**Kick-off: tethered pipe inspection crawler**

Water utilities survey sewers and drained mains by camera, because people can't safely enter them. We need a pipe inspection crawler robot that drives in from a manhole and sends pictures to the van.

**Pipes**
- 400 to 1,000 mm bore, and 300 mm after a changeover in the van.
- The camera's swivel point must reach the pipe's centre from 400 mm up. To 650 mm this is adjusted from the van; above that, the crew may set it before lowering.
- The camera turns without limit about the pipe's axis and looks at least 120 degrees to each side of straight ahead, at 30 degrees/s or more. The crawler brings its own light. The driver must see the tether when reversing.

**Driving**
- 25 m/min in pipes of 400 mm and up.
- 220 N of pull for the tether, and slopes of 35 degrees. Take a friction of 0.7.

**Access**
- Shafts have clear openings of 800 mm, some older ones 600 mm. The crawler is lowered on a rope and must land on its wheels.
- At most 28 kg. The rope may snatch with 470 N.

**Environment**
- Sewage, grit and knocks. IP68, with 10 m of water as the test depth.

**Given interfaces**
- The existing reel supplies 110 V DC, up to 10 A, with data on the same pair. The crawler is rated at 300 W.
- The tether is 120 m long and 8 mm thick, with two cores of 1.5 mm² and a strength member. A stuck crawler is pulled out by it with up to 1.5 kN.

**Business**
- 150 a year. Build cost at most 9,000 euros, without reel and console.
- Crews must be able to exchange the camera unit without opening the vehicle's body.

Processes and suppliers are open.

---

Sizes are in mm. Heights are above the tyres' lowest point.

## What the pipe and the tether ask

1. **Drive.** 220 N on a 100 mm wheel radius is 22 N m, or 11 N m a side. 25 m/min needs 40 rpm.
2. **Camera height.** Tyres ride up a round wall. With shoulders of 24 radius centred 128 from the middle, the pipe's centre lies √((R − 24)² − 128²) + 24 up: 145 in a 400 pipe, 296 in 650 and 482 in 1,000.

## Two wheel sizes on one gear train

3. **Large wheels at front and rear, small ones on all six axles.** Tyres of 200 leave 58 under the body. Small tyres of 122 alone would leave 19, too little for debris. Large tyres on every axle would overlap, as the axles are 126 apart. So each axle keeps its small wheel, and four large ones bolt on. Without them, the crawler is about 241 high and fits a 300 pipe.
4. **Two motors end to end.** Each is 42 in diameter and 104 long. Across a body 112 wide they would leave no room for gears; side by side they need 84, and the bay has 52. Six wheel motors would mean six drives to buy and seal.
5. **Five equal gears a side**, module 1.5 with 42 teeth, join the three axles. If one mesh takes all 12.5 N m, the tooth force is 12.5 / 0.0315 = 397 N and the root stress about 397 / (9 × 1.5 × 0.39) = 75 MPa. The flanks see about 560 MPa, and quenched and tempered 42CrMo4 bears some 750. A chain would need a tensioner inside the seal.
6. **Torque.** The gearmotor gives 6.6 N m at 104 rpm. A 2:1 bevel pair makes 12.5 N m after losses, at 52 rpm. The pinion has two 6903 bearings of its own, so tooth forces stay off the gearhead's shaft.
7. **Axles** are 15 thick, with 12 ends. Should two wheels carry everything, 28 kg with ballast, each takes 137 N, 44 outside the shoulder: 137 × 44 / 170 = 35 MPa before the keyseat's notch. Skidding sideways at a friction of 0.7 adds 137 × 0.7 × 100 / 170 = 56 MPa.

## Keeping 10 m of water out

8. Nitrogen at 1 bar above atmosphere balances 10 m of water, and a pressure sensor shows a leak. At the surface, the same gas pushes the covers outward. The top cover is 5 thick and bulges by about 0.17 midway between its screw rows, which are 102 apart. The O-ring crosses that middle at the bay's ends, and keeps about 0.3 of its 0.5 squeeze there.
9. Each axle has two pressure-type lip seals with grease between. The axles are 420 stainless, hardened and ground under the lips.

## Lifting a camera that stays level

10. **A parallelogram with 210 links.** A single arm would tip the camera by the 60 degrees that it swings. The links raise it by 210 sin 52.1° + 29 = 195, so the level camera's axis reaches 147 to 342.
11. **Worm drive.** 5 kg of camera, lamps and linkage need 5 × 9.81 × 0.21 = 10.3 N m. The worm wheel gives 16 N m at 6 degrees/s. The worm's 4.5 degree lead holds the load at rest, as friction exceeds tan 4.5° = 0.08. If shaking makes it creep in a test drive, the motor needs a brake. A 120 N gas spring helps.
12. **Pitch by hand.** Swung up 68 degrees, the swivel point reaches 351 to 546, enough for 1,000 pipes. A powered pitch would add a motor, a seal and wiring for a setting that the crew may make above ground; the cost aim decides it. With 3.7 kN on its M6 screw, the clamp's two faces hold 2 × 0.15 × 3,700 × 0.018 = 20 N m, against 6 N m needed.

## A head that turns without end

13. A fork pans on a hollow shaft; the head tilts between its arms by 135 degrees each way. A slip ring in the shaft carries power and signals, where a cable loop would limit the turns.
14. Both axes use a 16 mm gearmotor of 0.25 N m and 22 rpm through 72:20 teeth: 0.9 N m before losses, at 36 degrees/s. A 1 kg head even 20 off its axis needs 0.2 N m; the rest is for seal drag. Friction clutches slip at 1.0 N m (tilt) and 1.1 N m (pan), so a knock spares the gears.
15. The head has a 10x zoom camera and four LEDs. Two lamps stand beside the neck, and a sealed rear camera watches the tether.

## Power and leads

16. The tether has 2.8 ohm. At 300 W it carries 2.9 A and delivers 102 V. A bought converter makes 48 V for the drives; 12 V rails feed the rest.
17. A towed crawler feeds energy back. A 5.1 ohm resistor takes up to 52² / 5.1 = 530 W in bursts.
18. The camera cable is clipped to the right drive link, in arches of 135 and 175, to keep it from the tyres. It bends tightly there and must be a highly flexible type.

## Making 150 a year

- Body, covers, fork and brackets: 6061-T6, milled from solid and anodised. Casting tools would have few parts to repay them. Cutters set the pocket radii, and bearing seats are bored in one set-up where they must align.
- Necks, bushes, lamps and wheels: turned.
- Links, lugs, guard plates and ballast plates: laser-cut 304. Link eyes are reamed and spot-faced to 4.7, so plate thickness doesn't set their play.
- Guard and bail: bent stainless rod.
- Gears: hobbed. Small tyres and the tether's bend guard: moulded rubber.
- Bought: motors, bevel gears, worm wheel, bearings, seals, large tyres, slip ring, converter and cameras.

## Order of assembly and service

1. Fit inner bearings, axles, bevel wheels and gears, then the side covers with their seals.
2. Build each pinion into its bracket, backing the inner ring while pressing. Add the motor and lift the unit in from below.
3. Close the bottom with converter and resistor; fit boards and leads; close front and top.
4. Build the lift drive on the bench, plug it in and screw it down. Add links, lift head and gas spring.
5. Fit mount and lamps. Wire the fork before closing its arms, then build the neck onto it.
6. Plug in the camera. A pin guides it to spring contacts, and two screws hold or free it.
7. Fit guard, ballast, bail and wheels; weigh the crawler; fill with gas and test under water.

## Check against the brief

- **400 to 1,000 pipes, camera centred:** missed by 2 in a 400 pipe, where the level axis starts at 147 and the centre lies at 145. The neck mount's pivot must sit 2 further above the neck. Wider pipes are met: level, the axis passes the 296 for 650; pitched, it passes 482.
- **300 pipe:** met on the small wheels. The crown is √(150² − 82²) + 150 = 276 up, above the crawler's 241, and the guard's lower corners lie 137 from the pipe's axis.
- **Pan and tilt:** met with the camera level, which serves bores up to about 730: endless, 135 degrees each way, 36 degrees/s. Missed above that: the camera is then pitched up, by 43 degrees in a 1,000 pipe, and turns about its neck instead of the pipe's axis. There the crew must fit a riser between lift head and neck mount, 482 − (342 − 2) = 142 high, which keeps the neck level. The camera cable runs into the sealed body, so it must always be 142 longer, with a clip that holds the slack off the tyres when the riser is out.
- **Light:** to be tested in a 1,000 pipe.
- **Rear view:** to be tested; the tether's bend guard ends about 22 degrees below the rear camera's axis.
- **25 m/min:** met: 52 × π × 0.2 = 32.7, and about 30 in a 400 pipe, where the tyres run on their shoulders. Small wheels give 20 in 300 pipes.
- **220 N pull:** missed, except in pipes of 400 to about 570. The motors give 250 N, but without ballast grip on the flat would stop at 25 × 9.81 × 0.7 = 172 N. Five steel plates behind the body's rear wall, 2.9 kg with their screws, make it 27.9 × 9.81 × 0.7 = 192 N. The round wall of a 570 pipe raises that to 192 × 261 / 227.5 = 220 N, and smaller pipes raise it further. 220 N on the flat takes 32 kg, so the buyer must say which limit gives way.
- **35 degree slopes:** missed with a slack tether once the camera is raised. Climbing is at the limit of grip. Downhill, I estimate that it would tip at 31 degrees without ballast. The plates sit low at the rear and move the centre of mass from about 75 to (25 × 75 + 2.9 × 333) / 27.9 = 102 behind the front axle. With the camera down, it then tips at tan 31° × 102 / 75 = 0.82, or about 39 degrees. Steeper slopes need a taut tether. A raised camera undoes part of that, and the riser lifts the centre of mass by up to 5 × 142 / 28 = 25 more; with either, the tether must stay taut, and the buyer must say whether that will do. Mass doesn't help the climb, but the round wall does: by the figures of point 2, a 1,000 pipe raises the friction to 0.7 × 476 / 458 = 0.73, enough for 36 degrees. That leaves about 6 N for the tether's drag, which a few metres of it use up. The buyer must say what drag goes with the slope, and the climb is to be tested with the tether trailing.
- **800 openings:** met, at 750 long with the camera level and looking ahead.
- **600 openings:** missed when hung level. Even with the camera pitched up, the guard loop and the tether's rigid plug span 220 + 376 = 596, which leaves the tether no room to bend. The crew must tip it through. To keep them from reaching over the shaft, the tether must draw the tail up while the rope carries the bail; a trial has to show that it passes and then hangs level.
- **Landing on its wheels:** to be tested. The bail pivots 101 behind the front axle, just ahead of the estimated centre of mass, and stands against two ears. At 74, which would suit a crawler without ballast, the tail would sink.
- **28 kg:** not shown until the first crawler is weighed. By estimate, without the riser: 23 kg budgeted, perhaps 25 kg built, and 25 + 2.9 = 27.9 kg with ballast. Should the first crawler weigh over 28 kg, one plate of 0.56 kg comes off, the screws become 50 long, and the crawler must be hung again to see that it stays level. That leaves 0.1 kg for the riser. A heavier one, up to 0.1 + 0.56 = 0.66 kg, must take the place of a plate in the same way whenever it is fitted, and the crawler must be hung with it too.
- **470 N snatch:** met. Each pivot screw bends with 235 N × 6.75 / 10.7 = 148 MPa at its thread, and the bail's 10 mm rod with at most 470 × 124 / 4 / 98 = 149 MPa. Annealed 304 yields at about 205.
- **IP68 at 10 m:** to be tested.
- **Sewage, grit and knocks:** to be tested; should the axles pit or wear under the lips, they need a hard coating there.
- **110 V, 300 W:** current met, with 6.7 A of the reel's 10 A when all motors peak. Rated, the drives take 2 × 48 × 2.3 = 221 W and the 12 V loads about 50; with the converters' losses, the total is to be measured. Above 300 W, the lift must wait for the drives. The modem on the same pair is to be tried with the reel.
- **1.5 kN recovery:** socket and plug are rated at 2 kN; the whole path is to be tested.
- **Camera exchange:** met, two screws; the camera then needs a fresh gas fill.
- **9,000 euros:** not costed; quotes must be added up before release. Hand pitch, two drive motors, bought units and no casting tools serve it.

Other trade-offs: the level camera covers the accessory socket, so that is a bench port. Pan and tilt have no brakes and rely on their gearheads.

## Short of grip, height and a safe way down

The model that follows has neither the higher pivot nor the riser yet, nor the longer camera cable with the clip for its slack. The riser's joints to lift head and neck mount have to be worked out, and the cable's way past it. The tail-up descent is untried. Riser and descent hold up the release, and so does the buyer's word on pull, slopes and mass.

design.py (build123d, millimetres) builds the pieces and their assembly, and ends with product, the parts list, where each made piece names the folder of its shop programs. Its other words: bodies: what moves as one, the first standing still; joins: how the copies of a body hold; joints: a tree, each at 0 in the pose drawn; stops: copies that meet at the end of a range; loops: pins that close a linkage; couples: gears, screws, belts and cables; rolls: how it runs on the floor; cables: drawn only; order: each copy with the way it comes from, and how far; show: about six seconds of the product at work; along: threaded on before the wire is fixed; yearly: how many are made in a year; spec: the ratings, loads, sizes and flows of such a product; drives: what moves each axis; tools: tool points with their payload. Part 1 of 4:

FILE: design.py
"""Tethered pipe inspection crawler: six geared axles, a parallel lift, and a fork camera that pitches, pans and tilts."""
from collections import defaultdict
from contextlib import contextmanager
from functools import cache
from math import acos, asin, atan2, cos, degrees, hypot, pi, radians, sin, sqrt, tan

from build123d import *


# Threads, fits and seals
PITCH = {2: 0.4, 2.5: 0.45, 3: 0.5, 4: 0.7, 5: 0.8, 6: 1, 8: 1, 10: 1, 12: 1.5, 16: 1.5, 20: 1.5, 24: 1.5}
CLEARANCE = {2: 2.4, 2.5: 2.9, 3: 3.4, 4: 4.5, 5: 5.5, 6: 6.6}
SUNK_HEAD = {3: 6.72, 4: 8.96, 5: 11.2}  # ISO 10642
GROOVE = {2: (2.6, 1.5), 1.5: (2.1, 1.15)}  # O-ring cord: width and depth of its groove
X_CORD, X_GROOVE, X_GAP = 1.78, (2, 1.6), 0.2  # X-rings seal a slow shaft both ways: cord, width and depth of the groove, play of the bore beside it
BEARINGS = {6002: (15, 32, 9), 6801: (12, 21, 5), 6802: (15, 24, 5), 6803: (17, 26, 5), 6903: (17, 30, 7), 7900: (10, 22, 6), 7901: (12, 24, 6)}
SEATS = {number: d - 0.01 for number, (_, d, _) in BEARINGS.items()}  # M7, in aluminium
CIRCLIPS = {15: (14.3, 2.2), 17: (16.2, 2.3)}  # DIN 471: diameter of the groove, width of the back
SLIP = 0.05  # play of a spigot in its bore
BACKLASH = 0.08  # of the module, on each gear

# Running gear; the crawler drives toward -y, and its front axle lies at y = 0
TYRE_D, TYRE_W, TYRE_X = 200, 64, 120
BEAD_D, BEAD_W, RIM_D, RIM_WALL, RIM_WEB = 100, 52, 122, 2.5, 3  # 4 inch split rim
RIM_BOLT_R, WHEEL_BOLT_R, HUB_D, HUB_SPIGOT_D = 36, 21, 52, 33
BASE_TYRE_D, BASE_RIM_D, BASE_RIBS, BASE_X0, BASE_X1 = 122, 100, 30, 62, 82
BASE_FACE, BASE_HUB_D, BASE_HUB_END = 84, 28, 96
AXLE_Z = TYRE_D / 2
GEAR_MODULE, GEAR_TEETH, GEAR_W, GEAR_X = 1.5, 42, 9, 38
GEAR_STEP = GEAR_MODULE * GEAR_TEETH
MID = 2 * GEAR_STEP  # the middle axle; body and drives are symmetric about it
AXLES, IDLERS = (0, MID, 2 * MID), (GEAR_STEP, MID + GEAR_STEP)
AXLE_D, AXLE_END_D, AXLE_SHOULDER, AXLE_COLLAR = 15, 12, 76, 47
IDLER_PIN_D, IDLER_PIN_START, IDLER_PIN_END, IDLER_COLLAR_D, IDLER_COLLAR_T = 10, 27, 53, 13, 1
GEAR_KEY_X, GEAR_KEY_L, BEVEL_KEY_X, BEVEL_KEY_L, WHEEL_KEY_X, WHEEL_KEY_L = 41.8, 10, 21, 12, 85.5, 18  # the gears' keys have square ends
CARRIER_D, CARRIER_END, SEAL_D, SEAL_WEB, SEAL_WEB_D = 38, 74.5, 26, (65, 66.5), 18  # both seals of an axle back onto the web
BEVEL_MODULE, BEVEL_TEETH, BEVEL_W, BEVEL_HUB_D = 1.5, (18, 36), 9, 26
MOTOR_OFF, MOTOR_FACE, MOTOR_D, MOTOR_L, MOTOR_PCD, MOTOR_CARRIER = 4, 59, 42, 104, 32, 16  # offset from the centre line, distance from the middle axle
# The bevel pinion runs in two bearings of its own, so the gearhead's shaft carries torque alone. Distances from the middle axle
SHANK_D, SHANK_SHOULDER_D, SHANK_SHOULDER, SHANK_END, SHIM_T, PINION_SPACER_L = 17, 21, 30, 55, 0.5, 7
PINION_BEARINGS = [SHANK_SHOULDER + SHIM_T + k * (BEARINGS[6903][2] + PINION_SPACER_L) for k in (0, 1)]
PINION_SEAT_END = PINION_BEARINGS[1] + BEARINGS[6903][2]
BRACKET_W, BRACKET_H, BRACKET_FRONT, BRACKET_FOOT, BRACKET_FOOT_T, BRACKET_BORE = 43.8, 45, 28.5, 71, 8, 26
MOTOR_PLATE_T, MOTOR_PILOT, MOTOR_PLATE_SPIGOT, MOTOR_PLATE_RELIEF = 5, 25, BEARINGS[6903][1] - SLIP, 10.5
BRACKET_BACK = MOTOR_FACE - MOTOR_PLATE_T
MOTOR_PLATE_SCREWS = [(x, y) for x in (-17.5, 17.5) for y in (-18.5, 18.5)]
BRACKET_SCREWS = [(s * x - MOTOR_OFF, -y) for x, y in ((16, 39), (8, 65)) for s in (-1, 1)]
BRACKET_DOWELS = [(x - MOTOR_OFF, -65) for x in (-17, 17)]

# Body
HALF, BODY_END, BODY_LOW, BODY_TOP, LID_T = 56, 182, 58, 181, 5
FRONT, REAR, END_WALL = MID - BODY_END, MID + BODY_END, 13
ROOM = BODY_END - END_WALL
MOTOR_BAY, BOARD_BAY, BAY_R, RIB, DECK_LOW, DECK_TOP, TUNNEL_TOP = 26, 43, 10.5, 8, 131, 141, 156
BAY_MID, BAY_L = (ROOM + RIB) / 2, ROOM - RIB
GEAR_FLOOR, GEAR_ROOM_R, SIDE_X, SIDE_TOP, BOTTOM_HALF, BILGE = 36.5, 34.5, 48, 144, 41, 4
INNER_BEARING_X = GEAR_FLOOR - BEARINGS[6002][2]
SEAL_GAP = 2.6  # from the edge of a room to the middle of its O-ring
SIDE_SCREWS = [(s * y, z) for s in (-1, 1) for y in (GEAR_STEP / 2, 1.5 * GEAR_STEP, ROOM - 7.5) for z in (-33, 36)]  # about the middle axle
LID_SCREWS = [(s * 51, y) for s in (-1, 1) for y in (14, 64, 114, 164)]  # from the middle axle
BOTTOM_SCREWS = [(x, s * y) for s in (-1, 1) for x, y in ((-34, 25), (34, 25), (-34, 88), (34, 88), (-34, 154), (34, 154), (0, 176))]
TAIL_Z, VALVE_X = 158, 28
BAIL_Y, BAIL_Z, BAIL_D, BAIL_L, BAIL_R, BAIL_EYE, BAIL_X = 101, 170, 10, 329, 30, 16, HALF + 6  # it pivots just ahead of the centre of mass
BAIL_RANGE, BAIL_BOSS_X, BAIL_EAR = 90, 39.5, 14  # upright, it stands against two ears of the top cover
BAIL_EYE_L = 10.5  # the eyes float on their screws' shoulders, and take up the bent rod's width
PLUG_END, BEND_GUARD_L, TETHER_D = REAR + 48, 110, 8
BALLAST, BALLAST_T, BALLAST_PLATES, BALLAST_Z = (110, 66), 10, 5, 93  # behind the rear wall, low enough for fingers to turn the tether's locking ring
BALLAST_SCREWS = [(x, z) for x in (-42, 42) for z in (-22, 22)]
CONVERTER, CONVERTER_Y, CONVERTER_PAD = (36, 111, 9.5), 235, 9  # it lies under the rear motor, and the bottom cover cools it
CONVERTER_SCREWS = [(x, y) for x in (-14, 14) for y in (-46, 46)]
RESISTOR_Y, RESISTOR_T = 2 * MID - CONVERTER_Y, 7.5  # the brake resistor lies on a like pad under the front motor

# Boards: name, length, middle y; each stands on four spacers
BOARD_T, SPACER_H, SPACER_X, BOARD_W = 1.6, 8, 28, 76
CABLE_HOLE = 9  # takes a nylon bush
BOARD_Z = DECK_TOP + SPACER_H
DRIVE_BOARD_L, POWER_BOARD_L, CONTROL_BOARD_L, MODEM_L = 42, 92, 52, 28
DECK_BOARDS = [("Drive board", DRIVE_BOARD_L, -11), ("Modem", MODEM_L, 26), ("Control board", CONTROL_BOARD_L, 68), ("Power board", POWER_BOARD_L, 195), ("Drive board", DRIVE_BOARD_L, 263)]
SOCKETS = {  # where the leads plug in
    "Power board": {"tether": (10, 39), "to converter": (-5, 39), "from converter": (-32, 28), "rear drive": (-19.5, 39), "lift motor": (33, 27), "camera": (-34, -8.5),
                    "lift sensor": (33.5, -19), "rear camera": (26.5, -19), "front drive": (-18.5, -39), "control": (5.5, -39), "brake resistor": (-32, -32)},
    "Control board": {"power": (5.5, 21), "rear drive": (-18.5, 16), "front drive": (16, -21), "modem": (-12, -21), "accessory": (-32, 0)},
    "Drive board": {"supply": (-17, 15), "control": (16, 16), "motor": (8, -14)},
    "Camera board": {"slip ring": (-4.2, -28.7), "tilt motor": (13.2, -20), "head": (0, 29)},
    "Mount board": {"camera cable": (0, 24.5), "right lamp": (-15, 24.5), "left lamp": (15, 24.5)},
    "Neck board": {"pan motor": (10, -12), "slip ring": (-17, -5)},
    "LED board": {"supply": (-18, 30.5), "laser": (18, 30.5)},
}

# Front cover and guard
NOSE_Y, NOSE_LOW, NOSE_HIGH, BOW_Y, BROW_Y = -105, 103, 155, -62, -74
LEDGE, NOSE_BEVEL = (-93, 162), 2  # where the brow meets the flatter top of the nose; the chamfer of both cheeks
CRADLE = ((44, 145, -81), (41, 147, -60))  # radius, centre height and back wall of its two steps
SOCKET_Z, SOCKET_D, SOCKET_BOSS_D = 147, 36, 42
FRONT_SCREWS = [(-49, 167, 30), (49, 167, 30), (-49, 119, 50), (49, 119, 50), (-49, 81, 20), (0, 81, 20), (49, 81, 20)]  # x, z, length
FRONT_THREAD = 6  # of each screw in the body
GUARD_BOSSES = [(y, z) for y in (-96, -75) for z in (125, 149)]
BOSS_D, BOSS_L, GUARD_PLATE_T = 11, 14.5, 3
GUARD_D, GUARD_Y, GUARD_Z, GUARD_L, GUARD_R, GUARD_RISE = 12, -64, 61, 150, 66, 2  # the level camera pans 7 clear of it
GUARD_SCREWS = (6, 16, 26)  # from the rod's end
GUARD_X = HALF + BOSS_L + GUARD_PLATE_T + GUARD_D / 2

# Lift, down
LINK_L, LINK_W, LINK_T, LINK_DROP, LIFT_RANGE = 210, 22, 5, 29, 60
LINK_SLOTS, LINK_EYE_D, LINK_EYE_T = (27, 95, 115, 183), 14, 4.7  # the eyes are spot-faced, so their end play doesn't hang on the plate's thickness
CLIP_AT, CLIP_WEB, CLIP_W, CLIP_T, CLIP_D, CLIP_REACH, CAMERA_CABLE_D = 150, 12, 12, 1, 9, 11, 5  # a clip on the right drive link keeps the camera cable from the wheels
LIFT_Y, LIFT_Z, UPPER_Y, UPPER_Z = 186, 231, 24, 36  # the driven pivot, and the guide pivot from it
TIP_Y, TIP_Z = LIFT_Y - sqrt(LINK_L**2 - LINK_DROP**2), LIFT_Z - LINK_DROP
LIFT_HALF, TOWER_ROOM, HUMP_HALF, FLANGE_T, SQUARE = 31, 19, 24, 6, 10
LINK_X, LIFT_SHAFT_D, LIFT_BUSH_X = LIFT_HALF + 1, 15, TOWER_ROOM + 6
TOWER_Y0, TOWER_Y1, TOWER_WALL, HUMP_TOP, HUMP_END = 150, 230, 6, 220, 300
WORM_MODULE, WORM_D, WORM_TEETH, WORM_WHEEL_D, WORM_WHEEL_W, WORM_L = 1.25, 16, 40, 54, 12, 22
WORM_LEAD, WORM_CENTRES = pi * WORM_MODULE, (WORM_D + WORM_MODULE * WORM_TEETH) / 2
WORM_Z = LIFT_Z - WORM_CENTRES
WORM_FRONT, WORM_REAR, WORM_END, WORM_SCREW = -19, 26.5, 33, 23  # bearing shoulders, rear end and set screw, from the wheel's centre
WORM_BASE_SCREWS = [(x, y) for x in (-25, 25) for y in (-20, 24)]
LIFT_PLATE_T, LIFT_MOTOR_D, LIFT_MOTOR_L, LIFT_MOTOR_PCD = 3, 28, 64, 22
LIFT_PLATE, LIFT_PILOT = (32, 34), 14
LIFT_PLATE_SCREWS = [(x, y) for x in (-12, 12) for y in (-13, 13)]
STRUT_X, STRUT_FOOT, STRUT_TOP, STRUT_L = 16, (141, 202), (TIP_Y + 22, TIP_Z + 7), 215
GLAND_X, GLAND_Z, REAR_CAMERA_Z = -12, 224, 244
LIFT_BEARING_X, LIFT_COLLAR_D = TOWER_ROOM + 1, 18  # the shaft's collar, the wheel and a spacer fill the span between the inner rings
SENSOR_X, SENSOR_PIN, SENSOR_ROTOR_D, SENSOR_SCREW = 11.5, 20, 22, (12.5, 0, -2.6)

# Camera carrier. In its pieces z runs along the neck and y to the neck's top side
PITCH_UP, PAN, TILT = 68, -5, 68
PITCH_Y, PITCH_Z, PIVOT_Y, PIVOT_Z = -64, 198, 51, -1  # the pitch axis in the crawler, and in the carrier
LUG_HALF, LOCK_R, MOUNT_TOP = 20, 18, 62
MOUNT_D, MOUNT_L, MOUNT_STEP, MOUNT_BORE, MOUNT_FLOOR = 75, 42, 8, 68, 3
MOUNT_MOUTH, MOUNT_MOUTH_Z, MOUNT_LEAD = 70, 34.5, 0.9  # the wider mouth lets the O-ring pass the screw holes untouched
MOUNT_GLAND, SIDE_GLAND, NECK_SCREW_Z = 21, (45, 25), 37.5
# The camera plugs in: a pin leads it, and spring contacts on a board in the mount meet pads on the neck board
SHELF_Y, SHELF_Z, MOUNT_BOARD_T, MOUNT_BOARD_THREAD, MOUNT_BOARD_SCREWS = 10.5, 5.5, 1, 3.6, [(-21.5, 19.5), (21.5, 19.5)]
CONTACTS, CONTACT_PITCH, CONTACT_Y = 8, 2.54, 15
GUIDE_PIN_D, GUIDE_PIN_L, GUIDE_PIN_Y, GUIDE_PIN_IN = 3, 20, 38, 8
BRIDGE_T, BRIDGE_Z0, BRIDGE_Z1, BRIDGE_SCREW = 6, 31, 45, (12, 36.5)
LAMP_D, LAMP_L, LAMP_X, LAMP_Y, LAMP_CAP, LAMP_WINDOW, LAMP_FLOOR = 40, 60, 80, 44, 4, 32, 42
LAMP_GROOVES, LAMP_SLOTS, LAMP_SCREWS, LAMP_GLAND = (38.5, 45.5, 52.5), (13, 25.5), (26, 35), 15
LAMP_CAP_SCREWS = [(0, -16.5), (15.5, 5.6), (-15.5, 5.6)]
LAMP_NOTCH = (4.6, 2.8)  # for the heads of those screws: width, depth
LAMP_BOARD_D, LAMP_BOARD_SCREW, LAMP_WIRE = 27, 10, 9.5
POST_Y, POST_Z, POST_W, POST_L, POST_X0, POST_X1, EAR_X, EAR_T, POST_SCREW = 75, 58, 14, 38, 72, 80, 81, 4, 23
LUG_T, LUG_L = 3, 49

# Neck and pan drive
NECK_REAR, COLLAR_D, COLLAR_END, NECK_NOSE_D, NECK_FRONT = 28, 79, 55, 67, 73
FINE_MODULE, PINION_TEETH, WHEEL_TEETH, WHEEL_W = 0.5, 20, 72, 3.5  # pan and tilt gears
PINION_STEP, WHEEL_STEP = FINE_MODULE * (PINION_TEETH + WHEEL_TEETH) / 2, FINE_MODULE * WHEEL_TEETH
SMALL_MOTOR_D, SMALL_MOTOR_L, SMALL_MOTOR_HOLES, SMALL_PLATE_T = 16, 40, 11, 2
PAN_SHAFT_D, PAN_SHAFT_END, PAN_BEARING, PAN_GEAR_Z, PAN_PLATE_R = 17, 12.5, 63.5, 19.5, 27
PAN_PLATE_SCREWS = [(PAN_PLATE_R * cos(radians(a)), PAN_PLATE_R * sin(radians(a))) for a in (30, 150, 300)]
SLIP_RING_D, SLIP_RING_L, STATOR_END, NECK_SPACER_H, SLEEVE_SCREW_Z, SLEEVE_SPOT = 12.5, 26, 6, 15, 25.5, (2.2, 0.1)
PAN_FLANGE_D, PAN_FLANGE_Z, PAN_WEB, FORK_SEAT, FORK_ROOM_D, FORK_BOLT_R = 96, 74, 7, 78, 68, 42.5
PAN_TRACK_D, PAN_BUSH_D, PAN_BUSH_Z = 20, 28, NECK_FRONT - 4

# Fork and head
FORK_R, FORK_HALF, FORK_FLAT, FORK_Z0, FORK_Z1, FACET = 54, 52.5, 38, 56, 107, (44, 86)
ARM_X, ARM_ROOT, ARM_TIP_R, TILT_Z, COVER_T, COVER_BEVEL, TIP_BEVEL = 42, 35.5, 31, 185, 10, 7.5, 2.5
ARM_FLOOR, ARM_ROOM, ARM_ROOM_Z, COVER_ROOM = 45, 21, 80, 8
COVER_SCREWS = [(s * y, z) for s in (-1, 1) for y, z in ((32, 61), (31, 124), (27.7, 185))]
TILT_IDLERS = (TILT_Z - 2 * WHEEL_STEP, TILT_Z - WHEEL_STEP)
TILT_MOTOR_Z, TILT_PLATE_SCREW = TILT_IDLERS[0] - PINION_STEP, 14
TRUNNION_D, TRUNNION_IN, TRUNNION_OUT, TILT_RANGE, STOP_R, STOP_D = 12, 29, 51.5, 135, 17, 4
TRUNNION_NOSE_D, TRUNNION_STEP, TRUNNION_LEAD = 11, 33.5, 0.45  # the O-ring on the nose passes the set screw's hole untouched
TILT_SEAL_X, TILT_RELIEF_D = ARM_X + 2, 17
HEAD_R, HEAD_HALF, HEAD_BACK, HEAD_SPLIT, HEAD_FACE = 57, 39, -36, 26, 34  # z is the optical axis
HEAD_ROOM, HEAD_ROOM_R, HEAD_STEP, HEAD_BOSS = 28.5, 51, -8, 41.5
WINDOW_D, LED_X, LED_Y, PORT_D, LASER_Y, LASER_D, NOTCH_X = 43, 18, 40, 13, 36.5, 6, 15
FACE_SCREW_X, FACE_SCREW_Y, PLUG_Z = 35.5, 14.5, 14
FACE_BEVEL, FACE_SIDE_BEVEL, FACE_RECESS = 2, 4, (22, 51, 1)  # the recess at the top: width, lower edge, depth
LED_BOARD_SCREW = (9.5, 37.5)
ZOOM_W, ZOOM_H, ZOOM_BACK, ZOOM_SCREWS, CRADLE_T, CRADLE_SCREWS = 42, 44, -31, [(-10, -21), (10, -21)], 1.5, [(-8, -35), (8, -35)]
CAMERA_BOARD = (38, 68)

X, Y, Z = Vector(1, 0, 0), Vector(0, 1, 0), Vector(0, 0, 1)
UP = (Align.CENTER, Align.CENTER, Align.MIN)
CUT, KEEP = Mode.SUBTRACT, Mode.INTERSECT
SIDES = (-1, 1)


# Features that many pieces share. Each works on the part that is being built
def turned(*points, mode=Mode.ADD):
    """Revolves a section of (radius, z) points about Z."""
    with BuildSketch(Plane.XZ) as section:
        Polygon(*points, align=None)
    revolve(section.sketch, Axis.Z, mode=mode)


def prism(plane, outline, depth, mode=Mode.ADD):
    extrude(plane * outline, amount=depth, dir=plane.z_dir, mode=mode)


def block(x0, x1, y0, y1, z0, z1, mode=Mode.ADD):
    with Locations(((x0 + x1) / 2, (y0 + y1) / 2, (z0 + z1) / 2)):
        Box(abs(x1 - x0), abs(y1 - y0), abs(z1 - z0), mode=mode)


def boss(points, way, d, length, mode=Mode.ADD):
    with Locations(*[Plane(origin=p, z_dir=way) for p in points]):
        Cylinder(d / 2, length, align=UP, mode=mode)


def hole(points, way, d, depth, lead=0):
    """Holes that start at the points and run along way; lead is a chamfer at the mouth."""
    boss(points, way, d, depth, CUT)
    if lead:
        with Locations(*[Plane(origin=p, z_dir=way) for p in points]):
            Cone(d / 2 + lead, d / 2, lead, align=UP, mode=CUT)


def tapped(points, way, size, depth):
    """Blind threads, with the tap drill running on for two pitches."""
    hole(points, way, size, depth)
    hole(points, way, size - PITCH[size], depth + 2 * PITCH[size])


def countersunk(points, way, size, depth):
    hole(points, way, CLEARANCE[size], depth, (SUNK_HEAD[size] - CLEARANCE[size]) / 2)


def seal_groove(plane, outline, cord, gap=SEAL_GAP):
    """The groove for an O-ring round outline(0), sunk from the plane along its normal."""
    width, depth = GROOVE[cord]
    prism(plane, outline(gap + width / 2) - outline(gap - width / 2), depth, CUT)


def x_ring_groove(shaft, z):
    """The groove in a bore along Z, about the height given."""
    hole([(0, 0, z - X_GROOVE[0] / 2)], Z, shaft + 2 * X_GROOVE[1], X_GROOVE[0])


def keyseat(d, z, width, length, depth):
    """DIN 6885, on the +x side of a shaft; its ends are round."""
    with BuildSketch(Plane.YZ) as slot:
        with Locations((0, z)):
            SlotOverall(length, width, rotation=90)
    extrude(Pos(d / 2 - depth, 0, 0) * slot.sketch, amount=d, dir=X, mode=CUT)


def keyway(d, width, depth, z0, z1, way=1):
    """DIN 6885, in a hub."""
    block(0, way * (d / 2 + depth), -width / 2, width / 2, z0, z1, CUT)


def rounded(width, length, radius, at=(0, 0)):
    with BuildSketch() as outline:
        with Locations(at):
            RectangleRounded(width, length, radius)
    return outline.sketch


def polygon(*corners):
    """An outline from (x, y) corners; a third number rounds that corner."""
    with BuildSketch() as outline:
        Polygon(*[c[:2] for c in corners], align=None)
        for x, y, radius in (c for c in corners if len(c) == 3):
            fillet(outline.vertices().sort_by_distance((x, y, 0))[0], radius)
    return outline.sketch


def disc(d, at=(0, 0)):
    with BuildSketch() as outline:
        with Locations(at):
            Circle(d / 2)
    return outline.sketch


def belted(*circles):
    """The outline of a belt round (x, y, radius) circles, given anticlockwise."""
    spans = []
    for (x0, y0, r0), (x1, y1, r1) in zip(circles, circles[1:] + circles[:1]):
        a = atan2(y1 - y0, x1 - x0) - acos((r0 - r1) / hypot(x1 - x0, y1 - y0))
        spans.append(((x0 + r0 * cos(a), y0 + r0 * sin(a)), (x1 + r1 * cos(a), y1 + r1 * sin(a))))
    with BuildSketch() as outline:
        with BuildLine():
            for span, following in zip(spans, spans[1:] + spans[:1]):
                straight = Line(*span)
                TangentArc(span[1], following[0], tangent=straight % 1)
        make_face()
    return outline.sketch


def flank(module, teeth, backlash):
    """(radius, half angle) up one side of an involute tooth of 20 degrees: root, start of the involute, middle, tip."""
    pitch, involute = module * teeth / 2, lambda a: tan(a) - a
    base, root, tip = pitch * cos(radians(20)), pitch - 1.25 * module, pitch + module
    half = lambda r: (pi * module / 2 - backlash) / (2 * pitch) + involute(radians(20)) - involute(acos(min(base / r, 1)))
    start = max(base, root)
    return [(r, half(r)) for r in (root, start, (start + tip) / 2, tip)]


@cache
def gear_outline(module, teeth, stretch=1):
    """One tooth points along +x."""
    side = flank(module * stretch, teeth, BACKLASH * module)
    edges = []
    for k in range(teeth):
        rise, fall, following = ([(r * cos(2 * pi * n / teeth + s * a), r * sin(2 * pi * n / teeth + s * a)) for r, a in side] for n, s in ((k, -1), (k, 1), (k + 1, -1)))
        edges += [Edge.make_three_point_arc(*rise[1:]), Edge.make_line(rise[3], fall[3]), Edge.make_three_point_arc(*fall[:0:-1]), Edge.make_line(fall[0], following[0])]
        if side[1][0] > side[0][0]:
            edges += [Edge.make_line(*rise[:2]), Edge.make_line(*fall[1::-1])]
    with BuildSketch() as outline:
        add(Face(Wire(edges)))
    return outline.sketch


def facing(origin, way, x_dir=None):
    return Location(Plane(origin=origin, z_dir=way, x_dir=x_dir))


def top(z):
    return Plane.XY.offset(z)


def side_plane(x):
    """Takes outlines drawn in (y, z)."""
    return Plane.YZ.offset(x)


def end_plane(y):
    """Takes outlines drawn in (x, z); its normal is -y."""
    return Plane.XZ.offset(-y)


# Body and covers
@cache
def gear_room(grow):
    """Five gears in a row, about the middle axle."""
    with BuildSketch() as outline:
        with GridLocations(GEAR_STEP, 0, 5, 1):
            Circle(GEAR_ROOM_R + grow)
        fillet([v for v in outline.vertices() if abs(v.Y) > 1], 12 - grow)
    return outline.sketch


def motor_bay(grow):
    return rounded(2 * (MOTOR_BAY + grow), 2 * (ROOM + grow), BAY_R + grow)


def board_bay(grow):
    return rounded(2 * (BOARD_BAY + grow), BAY_L + 2 * grow, BAY_R + grow)


def bail_boss(side):
    """It stands into the front bay, and keeps the hole of the bail's pivot blind. It runs on into the bay's rear corner."""
    wall, x, end = side * BOARD_BAY, side * BAIL_BOSS_X, MID - RIB
    return polygon((side * HALF, BAIL_Y - 30), (wall, BAIL_Y - 30), (wall, BAIL_Y - 14, 12), (x, BAIL_Y - 6, 4), (x, end, BAY_R), (side * 20, end), (side * 20, end + 4), (side * HALF, end + 4))


def side_outline(play, low):
    end, high = ROOM - play, SIDE_TOP - AXLE_Z - play
    return polygon((-end, low), (end, low), (end, high, BAY_R - play), (-end, high, BAY_R - play))


def flank_plane(side, x):
    """Looks into one side of the body, from the middle axle."""
    return Plane(origin=(side * x, MID, AXLE_Z), z_dir=-side * X, x_dir=-side * Y)


def spacer_points(length):
    return [(x, y) for x in (-SPACER_X, SPACER_X) for y in (4 - length / 2, length / 2 - 4)]


def make_body():
    with BuildPart() as body:
        block(-HALF, HALF, FRONT, REAR, BODY_LOW, BODY_TOP)
        chamfer(body.edges().filter_by(Axis.Y).group_by(Axis.Z)[0], BILGE)
        block(-BOTTOM_HALF, BOTTOM_HALF, FRONT, REAR, BODY_LOW, BODY_LOW + LID_T, CUT)
        floor = Plane(origin=(0, MID, BODY_LOW + LID_T))
        prism(floor, motor_bay(0), DECK_LOW - BODY_LOW - LID_T, CUT)
        prism(floor, rounded(46, 64, BAY_R), TUNNEL_TOP - BODY_LOW - LID_T, CUT)  # cable way under the rib
        seal_groove(floor, motor_bay, 2)
        tapped([(x, MID + y, BODY_LOW + LID_T) for x, y in BOTTOM_SCREWS], Z, 4, 8.5)
        for end in SIDES:
            roof = Plane(origin=(0, MID + end * BAY_MID, BODY_TOP), z_dir=-Z, x_dir=X)
            prism(top(DECK_TOP), Pos(0, MID + end * BAY_MID) * board_bay(0) - [bail_boss(s) for s in SIDES], BODY_TOP - DECK_TOP, CUT)
            prism(top(DECK_LOW), rounded(46, 94, BAY_R, (0, MID + end * (ROOM - 47))), DECK_TOP - DECK_LOW, CUT)
            seal_groove(roof, board_bay, 2)
            tapped([(x, MID + end * y, BODY_TOP) for x, y in LID_SCREWS], -Z, 4, 8.5)
            hole([(end * x, MID + end * y, DECK_LOW) for x, y in BRACKET_SCREWS], Z, CLEARANCE[4], DECK_TOP - DECK_LOW)
            hole([(end * x, MID + end * y, DECK_TOP) for x, y in BRACKET_DOWELS], -Z, 4, DECK_TOP - DECK_LOW, 0.3)  # dowels, H7
        tapped([(x, middle + y, DECK_TOP) for _, length, middle in DECK_BOARDS for x, y in spacer_points(length)], -Z, 3, 7)
        for s in SIDES:
            prism(flank_plane(s, HALF), side_outline(0, -AXLE_Z), HALF - SIDE_X, CUT)
            prism(flank_plane(s, SIDE_X), gear_room(0), SIDE_X - GEAR_FLOOR, CUT)
            seal_groove(flank_plane(s, SIDE_X), gear_room, 2)
            seats = [(s * GEAR_FLOOR, y, AXLE_Z) for y in AXLES]
            hole(seats, -s * X, SEATS[6002], BEARINGS[6002][2], 0.5)  # bearing 6002, M7
            hole(seats, -s * X, 28, GEAR_FLOOR - MOTOR_BAY)
            hole([(s * GEAR_FLOOR, y, AXLE_Z) for y in IDLERS], -s * X, IDLER_PIN_D, GEAR_FLOOR - MOTOR_BAY, 0.5)  # idler pins, H7
            tapped([(s * SIDE_X, MID + y, AXLE_Z + z) for y, z in SIDE_SCREWS], -s * X, 4, 9.2)
            tapped([(s * HALF, BAIL_Y, BAIL_Z)], -s * X, 6, 12.5)
        tapped([(x, FRONT, z) for x, z, _ in FRONT_SCREWS], Y, 4, FRONT_THREAD + 1.5)
        hole([(0, FRONT, SOCKET_Z)], Y, SOCKET_BOSS_D + 0.2, END_WALL + 6, 0.5)
        hole([(0, REAR, TAIL_Z)], -Y, 24, END_WALL)  # tail socket, M24 x 1.5
        hole([(VALVE_X, REAR, TAIL_Z)], -Y, 8, END_WALL)  # fill valve, M8 x 1
        tapped([(x, REAR, BALLAST_Z + z) for x, z in BALLAST_SCREWS], -Y, 6, 11.5)
    return body.part


def cradle_outline(radius, height):
    with BuildSketch() as outline:
        with Locations((0, height + 40)):
            SlotCenterToCenter(80, 2 * radius, rotation=90)
    return outline.sketch


def socket_seal(grow):
    return disc(SOCKET_BOSS_D + 3 + 2 * grow, (0, SOCKET_Z))


def nose_outline():
    """In (y, z); brow and bow run on past the cover."""
    brow, bow = Vector(BROW_Y, BODY_TOP + LID_T), Vector(BOW_Y, BODY_LOW)
    upper, lower = tuple(2 * brow - Vector(LEDGE))[:2], tuple(2 * bow - Vector(NOSE_Y, NOSE_LOW))[:2]
    return polygon((0, lower[1]), (0, upper[1]), upper, (*LEDGE, 11), (NOSE_Y, NOSE_HIGH), (NOSE_Y, NOSE_LOW), lower)


def make_front_cover():
    high = BODY_TOP + LID_T
    with BuildPart() as cover:
        prism(side_plane(-HALF), nose_outline(), 2 * HALF)
        chamfer(cover.faces().filter_by(Axis.X).edges(), NOSE_BEVEL)
        section = [(HALF - BILGE, BODY_LOW), (HALF, BODY_LOW + BILGE), (HALF, high - 10), (HALF - 6, high)]
        prism(end_plane(FRONT), polygon(*section, *[(-x, z) for x, z in reversed(section)]), FRONT - NOSE_Y, KEEP)
        for radius, height, back in CRADLE:  # the neck lies in it when the camera is level
            prism(end_plane(back), cradle_outline(radius, height), back - NOSE_Y, CUT)
        radius, height, _ = CRADLE[0]
        loft([end_plane(NOSE_Y + 2) * cradle_outline(radius, height), end_plane(NOSE_Y) * cradle_outline(radius + 2, height)], ruled=True, mode=CUT)
        boss([(0, FRONT, SOCKET_Z)], Y, SOCKET_BOSS_D, 8)
        chamfer(cover.edges().group_by(Axis.Y)[-1], 0.5)
        hole([(0, CRADLE[1][2], SOCKET_Z)], Y, SOCKET_D, 3.5)
        hole([(0, CRADLE[1][2], SOCKET_Z)], Y, 20, 12)  # accessory socket, M20 x 1.5
        seal_groove(end_plane(FRONT), socket_seal, 2)
        for x, z, length in FRONT_SCREWS:
            hole([(x, FRONT, z)], -Y, CLEARANCE[4], length)
            hole([(x, FRONT + FRONT_THREAD - length, z)], -Y, 7.6, 60)
        for s in SIDES:
            hole([(s * HALF, y, z) for y, z in GUARD_BOSSES[:2]], -s * X, 5, 21)
            tapped([(s * HALF, y, z) for y, z in GUARD_BOSSES[2:]], -s * X, 5, 9)
    return cover.part


def make_side_cover():
    """About the middle axle; z runs outward from the body's centre plane, y up."""
    axles = [(x, 0, SIDE_X) for x in (-MID, 0, MID)]
    with BuildPart() as cover:
        prism(top(SIDE_X), side_outline(0.2, BODY_LOW - AXLE_Z), HALF - SIDE_X)
        chamfer(cover.edges().group_by(Axis.Z)[-1].sort_by(Axis.Y)[0], BILGE)
        hole(axles, Z, CARRIER_D, HALF - SIDE_X)  # H7
        hole(axles, Z, CARRIER_D + 4.5, 2)
        hole([(s * GEAR_STEP, 0, SIDE_X) for s in SIDES], Z, IDLER_PIN_D, IDLER_PIN_END + 0.5 - SIDE_X, 0.5)  # the idler pins locate it, H7
        for s in SIDES:
            prism(top(HALF - 4), rounded(74, 46, 8, (s * GEAR_STEP, 0)) - disc(22, (s * GEAR_STEP, 0)), 4, CUT)
        countersunk([(x, y, HALF) for x, y in SIDE_SCREWS], -Z, 4, HALF - SIDE_X)
    return cover.part


def make_top_cover():
    """Its origin lies over the middle axle. It is solid, so that 1 bar of gas leaves its O-ring squeezed."""
    with BuildPart() as cover:
        ear, tip = BAIL_Y - MID - BAIL_D / 2, BAIL_X + BAIL_D / 2
        edge = [(HALF, -BODY_END), (HALF, ear - BAIL_EAR - 10, 10), (tip, ear - BAIL_EAR, 4), (tip, ear, 1), (HALF, ear, 3.2), (HALF, -0.2)]
        prism(top(0), polygon(*edge, *[(-c[0], *c[1:]) for c in reversed(edge)]), LID_T)
        countersunk([(x, -y, LID_T) for x, y in LID_SCREWS], -Z, 4, LID_T)
    return cover.part


def make_bottom_cover():
    with BuildPart() as cover:
        block(0.2 - BOTTOM_HALF, BOTTOM_HALF - 0.2, -BODY_END, BODY_END, 0, LID_T)
        pad, high = CONVERTER_Y - MID - CONVERTER[1] / 2, CONVERTER_PAD
        prism(top(LID_T - 2), rounded(2 * MOTOR_BAY - 4, 2 * pad - 4, BAY_R - 2), 2, CUT)
        for middle in (RESISTOR_Y - MID, CONVERTER_Y - MID):
            prism(top(0), rounded(*CONVERTER[:2], 2, (0, middle)), high)
            tapped([(x, middle + y, high) for x, y in CONVERTER_SCREWS], -Z, 2.5, 6.3)
        countersunk([(x, y, 0) for x, y in BOTTOM_SCREWS], Z, 4, LID_T)
    return cover.part


# Wheel drive. In these pieces z is the distance from the body's centre plane
def make_bearing_carrier():
    r, seat, seal, floor = CARRIER_D / 2, SEATS[6002] / 2, SEAL_D / 2, SIDE_X + BEARINGS[6002][2] + 0.05
    with BuildPart() as carrier:  # bonded in from the inside; the compound seals it, and its flange takes the thrust
        turned((seat + 0.5, SIDE_X), (r + 2, SIDE_X), (r + 2, SIDE_X + 2), (r - 0.015, SIDE_X + 2), (r - 0.015, HALF), (r - 0.3, HALF + 1), (r - 0.3, HALF + 4), (r - 3, HALF + 7),
               (r - 3, CARRIER_END - 0.5), (r - 3.5, CARRIER_END), (seal + 0.4, CARRIER_END), (seal, CARRIER_END - 1), (seal, SEAL_WEB[1]), (SEAL_WEB_D / 2, SEAL_WEB[1]),
               (SEAL_WEB_D / 2, SEAL_WEB[0]), (seal, SEAL_WEB[0]), (seal, floor + 0.8), (seal + 0.3, floor), (seat, floor), (seat, SIDE_X + 0.5))
    return carrier.part


BEVEL_CLIP = MOTOR_OFF + 10.7  # the bevel wheel's inner face


def make_axle(middle=False):
    r, end, start, tip = AXLE_D / 2, AXLE_END_D / 2 - 0.01, BEVEL_CLIP - 2.7 if middle else INNER_BEARING_X - 0.5, BASE_HUB_END - 0.5
    with BuildPart() as axle:
        turned((0, start), (r - 0.5, start), (r, start + 0.5), (r, AXLE_COLLAR), (9.5, AXLE_COLLAR), (9.5, SIDE_X), (r, SIDE_X), (r, AXLE_SHOULDER - 1.2), (r - 0.45, AXLE_SHOULDER),
               (end, AXLE_SHOULDER), (end, tip - 0.5), (end - 0.5, tip), (0, tip))
        tapped([(0, 0, tip)], -Z, 5, 10)
        keyseat(AXLE_D, GEAR_KEY_X, 5, GEAR_KEY_L + 5, 3)
        keyseat(AXLE_END_D, WHEEL_KEY_X, 4, WHEEL_KEY_L, 2.5)
        if middle:
            keyseat(AXLE_D, BEVEL_KEY_X - 2, 5, BEVEL_KEY_L + 9, 3)  # it runs out through the end, and the circlip keeps the key in
            turned((7.15, BEVEL_CLIP - 1.1), (r, BEVEL_CLIP - 1.1), (r, BEVEL_CLIP), (7.15, BEVEL_CLIP), mode=CUT)  # circlip DIN 471 15 x 1
    return axle.part


def make_middle_axle():
    return make_axle(middle=True)


GEAR_HOLES = [(19.5 * cos(radians(a)), 19.5 * sin(radians(a))) for a in range(30, 360, 60)]
GEAR_HOLE_D = 14


def make_axle_gear():
    with BuildPart() as gear:
        prism(top(GEAR_X), gear_outline(GEAR_MODULE, GEAR_TEETH), GEAR_W)
        boss([(0, 0, GEAR_FLOOR)], Z, 19, GEAR_X - GEAR_FLOOR)
        hole([(0, 0, AXLE_COLLAR)], -Z, AXLE_D, 11, 0.5)
        hole([(x, y, GEAR_X) for x, y in GEAR_HOLES], Z, GEAR_HOLE_D, GEAR_W)
        keyway(AXLE_D, 5, 2.3, GEAR_FLOOR, AXLE_COLLAR)
    return gear.part


def make_idler_pin():
    """Pressed into the body up to its collar, s7. The sintered bush runs on its journal, f7, and its tip locates the side cover."""
    seat, journal, tip = ((IDLER_PIN_D + over) / 2 for over in (0.03, -0.02, -0.04))
    rim, collar = IDLER_COLLAR_D / 2, GEAR_FLOOR + IDLER_COLLAR_T
    with BuildPart() as pin:
        turned((0, IDLER_PIN_START), (seat - 0.3, IDLER_PIN_START), (seat, IDLER_PIN_START + 1), (seat, GEAR_FLOOR), (rim, GEAR_FLOOR), (rim, collar), (journal, collar),
               (journal, SIDE_X), (tip, SIDE_X + 0.5), (tip, IDLER_PIN_END - 1), (tip - 0.5, IDLER_PIN_END), (0, IDLER_PIN_END))
    return pin.part


def make_idler_gear():
    with BuildPart() as gear:
        prism(top(GEAR_X), gear_outline(GEAR_MODULE, GEAR_TEETH), GEAR_W)
        boss([(0, 0, GEAR_FLOOR + 0.1)], Z, 20, SIDE_X - GEAR_FLOOR - 0.2)
        hole([(0, 0, SIDE_X - 0.1)], -Z, 14, 12, 0.5)  # sintered bush, H7
        hole([(x, y, GEAR_X) for x, y in GEAR_HOLES], Z, GEAR_HOLE_D, GEAR_W)
    return gear.part


def motor_holes(pcd):
    return [(s * pcd / sqrt(8), t * pcd / sqrt(8)) for s in SIDES for t in SIDES]


def make_motor_bracket():
    """About the middle axle's centre, for the front motor. One bore takes both bearings of the pinion and the motor plate's spigot."""
    low, roof = -BRACKET_H / 2, DECK_LOW - AXLE_Z
    with BuildPart() as bracket:
        prism(side_plane(-MOTOR_OFF - BRACKET_W / 2), polygon((-BRACKET_BACK, low), (-BRACKET_FRONT, low), (-BRACKET_FRONT, roof), (-BRACKET_FOOT, roof),
                                                              (-BRACKET_FOOT, roof - BRACKET_FOOT_T), (-BRACKET_BACK, roof - BRACKET_FOOT_T)), BRACKET_W)
        hole([(-MOTOR_OFF, -BRACKET_BACK, 0)], Y, SEATS[6903], BRACKET_BACK - PINION_BEARINGS[0], 0.5)  # bearings 6903, M7
        hole([(-MOTOR_OFF, -BRACKET_BACK, 0)], Y, BRACKET_BORE, BRACKET_BACK - BRACKET_FRONT)
        tapped([(x - MOTOR_OFF, -BRACKET_BACK, z) for x, z in MOTOR_PLATE_SCREWS], Y, 4, 8.5)
        tapped([(x, y, roof) for x, y in BRACKET_SCREWS], -Z, 4, BRACKET_FOOT_T + 1.5)
        hole([(x, y, roof) for x, y in BRACKET_DOWELS], -Z, 4, BRACKET_FOOT_T, 0.3)  # dowels, H7
    return bracket.part


def make_pinion_spacer():
    """Between the outer rings."""
    with BuildPart() as spacer:
        sleeve(BRACKET_BORE, MOTOR_PLATE_SPIGOT, PINION_SPACER_L)
    return spacer.part


def make_drive_motor_plate():
    """The gearhead's face lies on z = 0. The spigot centres it in the bracket and holds the outer rings against the bracket's lip."""
    r, tip = MOTOR_PLATE_SPIGOT / 2, MOTOR_FACE - PINION_SEAT_END
    heads = [(x, y, MOTOR_PLATE_T) for x, y in motor_holes(MOTOR_PCD)]
    with BuildPart() as plate:
        prism(top(0), rounded(BRACKET_W, BRACKET_H, 3), MOTOR_PLATE_T)
        turned((BRACKET_BORE / 2, MOTOR_PLATE_T), (r, MOTOR_PLATE_T), (r, tip - 0.3), (r - 0.3, tip), (BRACKET_BORE / 2, tip))
        hole([(0, 0, 0)], Z, MOTOR_PILOT, MOTOR_PLATE_T, 0.3)  # the gearhead's centring boss, H7
        hole(heads, Z, MOTOR_PLATE_RELIEF, tip)  # the screws' heads pass the spigot
        countersunk(heads, -Z, 4, MOTOR_PLATE_T)
        hole([(x, y, 0) for x, y in MOTOR_PLATE_SCREWS], Z, CLEARANCE[4], MOTOR_PLATE_T)
    return plate.part


def wheel_bolts(radius, start=45):
    return [(radius * cos(radians(a)), radius * sin(radians(a))) for a in range(start, 360, 90)]


def make_base_wheel():
    r, hub, bore = BASE_RIM_D / 2, BASE_HUB_D / 2 - SLIP / 2, AXLE_END_D / 2
    with BuildPart() as wheel:
        turned((r - 2.5, BASE_X0), (r - 0.5, BASE_X0), (r, BASE_X0 + 0.5), (r, BASE_X1 - 0.5), (r - 0.5, BASE_X1), (HUB_D / 2, BASE_X1), (HUB_D / 2, BASE_FACE), (hub, BASE_FACE),
               (hub, BASE_HUB_END - 1), (hub - 1, BASE_HUB_END), (bore, BASE_HUB_END), (bore, AXLE_SHOULDER + 0.3), (bore + 0.3, AXLE_SHOULDER), (r - 2.5, AXLE_SHOULDER))
        keyway(AXLE_END_D, 4, 1.8, AXLE_SHOULDER, BASE_HUB_END)
        hole([(x, y, BASE_FACE) for x, y in wheel_bolts(WHEEL_BOLT_R)], -Z, 5, BASE_FACE - AXLE_SHOULDER)
        hole([(x, y, BASE_X1) for start in (0, 45) for x, y in wheel_bolts(36.5, start)], -Z, 18, BASE_X1 - AXLE_SHOULDER)
    return wheel.part


def make_base_tyre():
    with BuildPart() as tyre:
        with BuildSketch(top(BASE_X0)):
            Circle(BASE_TYRE_D / 2)
            with PolarLocations(BASE_TYRE_D / 2, BASE_RIBS):
                RectangleRounded(8, 5, 1.5, mode=CUT)
            Circle(BASE_RIM_D / 2 + 0.03, mode=CUT)
        extrude(amount=BASE_X1 - BASE_X0)
    return tyre.part

def make_wheel_hub():
    r, bore, spigot, seat = HUB_D / 2, BASE_HUB_D / 2, HUB_SPIGOT_D / 2 - SLIP / 2, TYRE_X - RIM_WEB
    with BuildPart() as hub:
        turned((bore + 0.5, BASE_FACE), (r - 0.5, BASE_FACE), (r, BASE_FACE + 0.5), (r, seat), (spigot, seat), (spigot, seat + 5), (spigot - 0.5, seat + 5.5), (bore, seat + 5.5), (bore, BASE_FACE + 0.5))
        hole([(x, y, BASE_FACE) for x, y in wheel_bolts(WHEEL_BOLT_R)], Z, CLEARANCE[5], seat - BASE_FACE)
        hole([(x, y, BASE_FACE) for x, y in wheel_bolts(20.5, 0)], Z, 8, seat - BASE_FACE)
    return hub.part


VALVE_Z, VALVE_R, VALVE_TIP = 11, 33.5, 28  # the inner tube's bent valve stands 14 clear of the rim's barrel, for a pump's chuck


def make_rim_half():
    """Its web lies on z = 0, against the other half's."""
    r, wide, bore = BEAD_D / 2, BEAD_W / 2, HUB_SPIGOT_D / 2
    with BuildPart() as rim:
        turned((bore + 0.5, 0), (r - 0.5, 0), (r, 0.5), (r, wide), (RIM_D / 2 - 0.8, wide), (RIM_D / 2, wide + 0.8), (RIM_D / 2, wide + 2.2), (RIM_D / 2 - 0.8, wide + 3),
               (r, wide + 3), (r - RIM_WALL, wide + 3 - RIM_WALL), (r - RIM_WALL, RIM_WEB), (bore, RIM_WEB), (bore, 0.5))
        hole([(x, y, 0) for radius in (WHEEL_BOLT_R, RIM_BOLT_R) for x, y in wheel_bolts(radius)], Z, CLEARANCE[5], RIM_WEB)
        hole([(x, y, 0) for x, y in wheel_bolts(RIM_BOLT_R - 1, 0)], Z, 16, RIM_WEB)
        hole([(r, 0, VALVE_Z)], -X, 9, 4)
    return rim.part


# Guard, bail and tail
def loop(d, half, length, radius):
    """A rod bent to a U; its ends lie on y = 0 and it reaches along +y."""
    with BuildLine() as path:
        FilletPolyline((-half, 0), (-half, length), (half, length), (half, 0), radius=radius)
    sweep(Plane(origin=(-half, 0, 0), z_dir=Y) * disc(d), path=path.wire())


def make_guard_loop():
    with BuildPart() as guard:
        loop(GUARD_D, GUARD_X, GUARD_L, GUARD_R)
        hole([(-GUARD_X - GUARD_D, y, 0) for y in GUARD_SCREWS], X, 4, 2 * (GUARD_X + GUARD_D))
    return guard.part


GUARD_HOLES = [(GUARD_Y - n * cos(radians(GUARD_RISE)), GUARD_Z + n * sin(radians(GUARD_RISE))) for n in GUARD_SCREWS]


def make_guard_plate():
    """Drawn in the crawler's (y, z)."""
    with BuildPart() as plate:
        prism(top(0), polygon((-103, 157, 6), (-103, 113, 10), (-88, 86, 10), (-97, 70, 6), (-97, 57, 3), (-62, 54, 3), (-67, 157, 6)), GUARD_PLATE_T)
        hole([(y, z, 0) for y, z in GUARD_BOSSES], Z, CLEARANCE[5], GUARD_PLATE_T)
        hole([(y, z, 0) for y, z in GUARD_HOLES], Z, CLEARANCE[4], GUARD_PLATE_T)
    return plate.part


def sleeve(bore, d, length, edge=0.3):
    turned((bore / 2, 0), (d / 2 - edge, 0), (d / 2, edge), (d / 2, length - edge), (d / 2 - edge, length), (bore / 2, length))


def make_guard_boss():
    with BuildPart() as spacer:
        sleeve(CLEARANCE[5], BOSS_D, BOSS_L)
    return spacer.part


def make_bail():
    with BuildPart() as bail:
        loop(BAIL_D, BAIL_X, BAIL_L - BAIL_EYE / 2, BAIL_R)
    return bail.part


def make_bail_eye():
    with BuildPart() as eye:
        sleeve(8.3, BAIL_EYE, BAIL_EYE_L)
    return eye.part


def make_bend_guard():
    rest = BAIL_Y + BAIL_L - PLUG_END  # where the bail lies on it
    seat, tether = BAIL_Z - TAIL_Z - BAIL_D / 2, TETHER_D / 2 + 0.1
    with BuildPart() as guard:
        turned((9.02, 0), (13, 0), (13, 22), (seat, rest - 8), (seat, rest + 6), (tether + 2, BEND_GUARD_L), (tether, BEND_GUARD_L), (tether + 0.6, 46), (9.02, 20))
    return guard.part


def make_ballast_plate():
    with BuildPart() as plate:
        prism(top(0), rounded(*BALLAST, 6), BALLAST_T)
        hole([(x, z, 0) for x, z in BALLAST_SCREWS], Z, CLEARANCE[6], BALLAST_T)
    return plate.part


# Lift
def make_lift_housing():
    deck, roof = BODY_TOP + FLANGE_T, LIFT_Z + 29
    upper, foot = (LIFT_Y + UPPER_Y, LIFT_Z + UPPER_Z), STRUT_FOOT
    with BuildPart() as housing:
        block(-HALF, HALF, MID + 0.2, REAR, BODY_TOP, deck)
        prism(side_plane(-LIFT_HALF), polygon((MID + 0.2, BODY_TOP), (REAR, BODY_TOP), (REAR, deck), (HUMP_END, deck, 6.5), (HUMP_END, HUMP_TOP, 6), (TOWER_Y1, HUMP_TOP, 6.5),
                                              (TOWER_Y1, upper[1] + 11, 14), (upper[0] - 10, upper[1] + 11, 10), (upper[0] - 22, roof + 5, 10), (TOWER_Y0, roof + 5, 9),
                                              (TOWER_Y0, foot[1] + 7, 6.5), (foot[0] - 7, foot[1] + 7, 7), (foot[0] - 7, deck, 6.5), (MID + 0.2, deck)), 2 * LIFT_HALF)
        prism(end_plane(TOWER_Y0), polygon((-HALF, deck), (STRUT_X + 4, deck, 4.5), (STRUT_X + 4, HUMP_TOP), (-HALF, HUMP_TOP)), TOWER_Y0 - MID, CUT)  # leaves the gas spring's lug
        for s in SIDES:
            prism(side_plane(s * HUMP_HALF), polygon((TOWER_Y1, deck, 6.5), (REAR, deck), (REAR, HUMP_TOP + 10), (TOWER_Y1, HUMP_TOP + 10)), s * HALF, CUT)
        inside = TOWER_Y0 + TOWER_WALL
        for end, high in ((TOWER_Y1 - TOWER_WALL, roof), (HUMP_END - TOWER_WALL, HUMP_TOP - 4)):
            prism(top(BODY_TOP), rounded(2 * TOWER_ROOM, end - inside, 8.5, (0, (inside + end) / 2)), high - BODY_TOP, CUT)
        for s in SIDES:
            hole([(s * LIFT_HALF, LIFT_Y, LIFT_Z)], -s * X, SEATS[6802], LIFT_HALF - LIFT_BEARING_X, 0.5)  # bearing 6802 and seal bush, M7
            tapped([(s * LIFT_HALF, *upper)], -s * X, 6, 12.5)
        hole([(-LIFT_HALF, LIFT_Y, LIFT_Z)], X, 21, 2 * LIFT_HALF)
        hole([(LIFT_HALF, LIFT_Y, LIFT_Z + SENSOR_PIN)], -X, 3, LIFT_HALF - TOWER_ROOM)
        hole([(LIFT_HALF, *foot)], -X, 5, LIFT_HALF - STRUT_X - 4)
        hole([(GLAND_X, TOWER_Y0, GLAND_Z)], Y, 12, TOWER_WALL + 6)  # gland, M12 x 1.5
        hole([(0, TOWER_Y1, REAR_CAMERA_Z)], -Y, 16, TOWER_WALL)  # rear camera, M16 x 1.5
        hole([(x, MID + y, BODY_TOP) for x, y in LID_SCREWS], Z, CLEARANCE[4], FLANGE_T)
        tapped([(x, LIFT_Y + y, BODY_TOP) for x, y in WORM_BASE_SCREWS], Z, 4, 9.5)
    return housing.part


WORM_BASE, WORM_CABLE, WORM_WALL_HOLE = BODY_TOP - WORM_Z, (-14.5, -12), 18


def make_worm_bracket():
    """Its origin lies on the worm's axis, under the wheel."""
    front = WORM_FRONT - BEARINGS[7900][2] - 3
    with BuildPart() as bracket:
        prism(top(WORM_BASE - 6), rounded(60, WORM_END - front, 3, (0, (WORM_END + front) / 2)), 6)
        block(-13.5, 13.5, front, WORM_FRONT, WORM_BASE, 13)
        block(-16, 16, WORM_REAR - 1, WORM_END, WORM_BASE, 17)
        hole([(0, WORM_END, 0)], -Y, SEATS[7901], WORM_END - WORM_REAR + 1, 0.5)  # bearing 7901, M7
        hole([(0, WORM_FRONT, 0)], -Y, SEATS[7900], BEARINGS[7900][2])  # bearing 7900, M7
        hole([(0, WORM_FRONT, 0)], -Y, WORM_WALL_HOLE, WORM_FRONT - front)
        hole([(x, WORM_END, z) for x, z in LIFT_PLATE_SCREWS], -Y, 3, WORM_END - WORM_REAR + 1)
        hole([(x, y, WORM_BASE) for x, y in WORM_BASE_SCREWS], -Z, CLEARANCE[4], 6)
        hole([(s * WORM_CABLE[0], WORM_CABLE[1], WORM_BASE) for s in SIDES], -Z, CABLE_HOLE, 6)
    return bracket.part


WORM_TIP, WORM_ROOT = WORM_D / 2 + WORM_MODULE, WORM_D / 2 - 1.25 * WORM_MODULE
WORM_GAP = WORM_LEAD / 2 + 0.1 - 2.5 * WORM_MODULE * tan(radians(20))  # at the root


def worm_blank():
    neck, half, nose = WORM_ROOT - 0.2, WORM_L / 2, WORM_FRONT - BEARINGS[7900][2]
    turned((0, nose), (4.6, nose), (5, nose + 0.4), (5, WORM_FRONT), (neck, WORM_FRONT), (neck, -half - 3), (WORM_TIP, -half), (WORM_TIP, half),
           (neck, half + 3), (neck, 18), (7.5, 18), (7.5, WORM_REAR), (6, WORM_REAR), (6, WORM_END - 0.8), (5.6, WORM_END - 0.4), (0, WORM_END - 0.4))
    hole([(0, 0, WORM_END - 0.4)], -Z, 6, 13.6)  # the motor's shaft, H7


def make_worm():
    """Single start, right-handed; its lead angle of 4.5 degrees locks the lift."""
    rise = WORM_TIP + 0.5 - WORM_ROOT
    wide = WORM_GAP / 2 + rise * tan(radians(20))
    with BuildLine() as path:
        Helix(WORM_LEAD, WORM_LEAD, WORM_D / 2)
    gap = Plane.XZ * polygon((WORM_ROOT, -WORM_GAP / 2), (WORM_ROOT + rise, -wide), (WORM_ROOT + rise, wide), (WORM_ROOT, WORM_GAP / 2))
    turn = sweep(gap, path=path.wire(), is_frenet=True)
    with BuildPart() as worm:
        worm_blank()
        for k in range(-4, 4):
            with Locations((0, 0, k * WORM_LEAD)):
                add(turn, mode=CUT)
        hole([(7.5, 0, WORM_SCREW)], -X, 4, 7.5)
    return worm.part


WHEEL_HUB_END, WHEEL_SET_SCREW, WORM_THROAT = -15, -10.5, WORM_D / 2 - WORM_MODULE


def worm_wheel_gap(z):
    """The section of a tooth gap at this height, as a hob like the worm leaves it; the gap lies along +x."""
    hob, pitch = WORM_TIP + 0.25 * WORM_MODULE, WORM_CENTRES - WORM_D / 2
    root, crest = WORM_CENTRES - sqrt(hob**2 - z**2), WORM_WHEEL_D / 2 + 0.1

    def edge(radius, side):
        angles = []
        for x in (root + (radius - root) * k / 60 for k in range(61)):
            thread = side * (WORM_LEAD / 4 + (WORM_D / 2 - hypot(WORM_CENTRES - x, z)) * tan(radians(20)) + 0.05) + WORM_LEAD * atan2(z, WORM_CENTRES - x) / (2 * pi)
            angles += [s * acos(min(x / radius, 1)) + (thread - s * sqrt(max(radius**2 - x**2, 0))) / pitch for s in SIDES]
        a = side * max(side * a for a in angles)
        return radius * cos(a), radius * sin(a), z

    rise, fall = ([edge(radius, side) for radius in (root + 0.03, (root + crest) / 2, crest)] for side in SIDES)
    return Wire([Edge.make_three_point_arc(*rise), Edge.make_line(rise[2], fall[2]), Edge.make_three_point_arc(*fall[::-1]), Edge.make_line(fall[0], rise[0])])


def make_worm_wheel():
    """A stock wheel, bored and keyed. Its throat wraps the worm, so the teeth bear along a line: 330 MPa at the rated torque."""
    half = WORM_WHEEL_W / 2
    gap = Solid.make_loft([worm_wheel_gap(k * (half + 0.1) / 2) for k in range(-2, 3)])
    with BuildPart() as wheel:
        boss([(0, 0, -half)], Z, WORM_WHEEL_D, WORM_WHEEL_W)
        Torus(WORM_CENTRES, WORM_THROAT, mode=CUT)
        with PolarLocations(0, WORM_TEETH, 180 / WORM_TEETH):
            add(gap, mode=CUT)
        boss([(0, 0, WHEEL_HUB_END)], Z, 25, 10)
        hole([(0, 0, WHEEL_HUB_END)], Z, LIFT_SHAFT_D, 22, 0.5)
        keyway(LIFT_SHAFT_D, 5, 2.3, WHEEL_HUB_END, half, -1)
        hole([(12.5, 0, WHEEL_SET_SCREW)], -X, 4, 12.5)
    return wheel.part


LIFT_KEY = -4.5
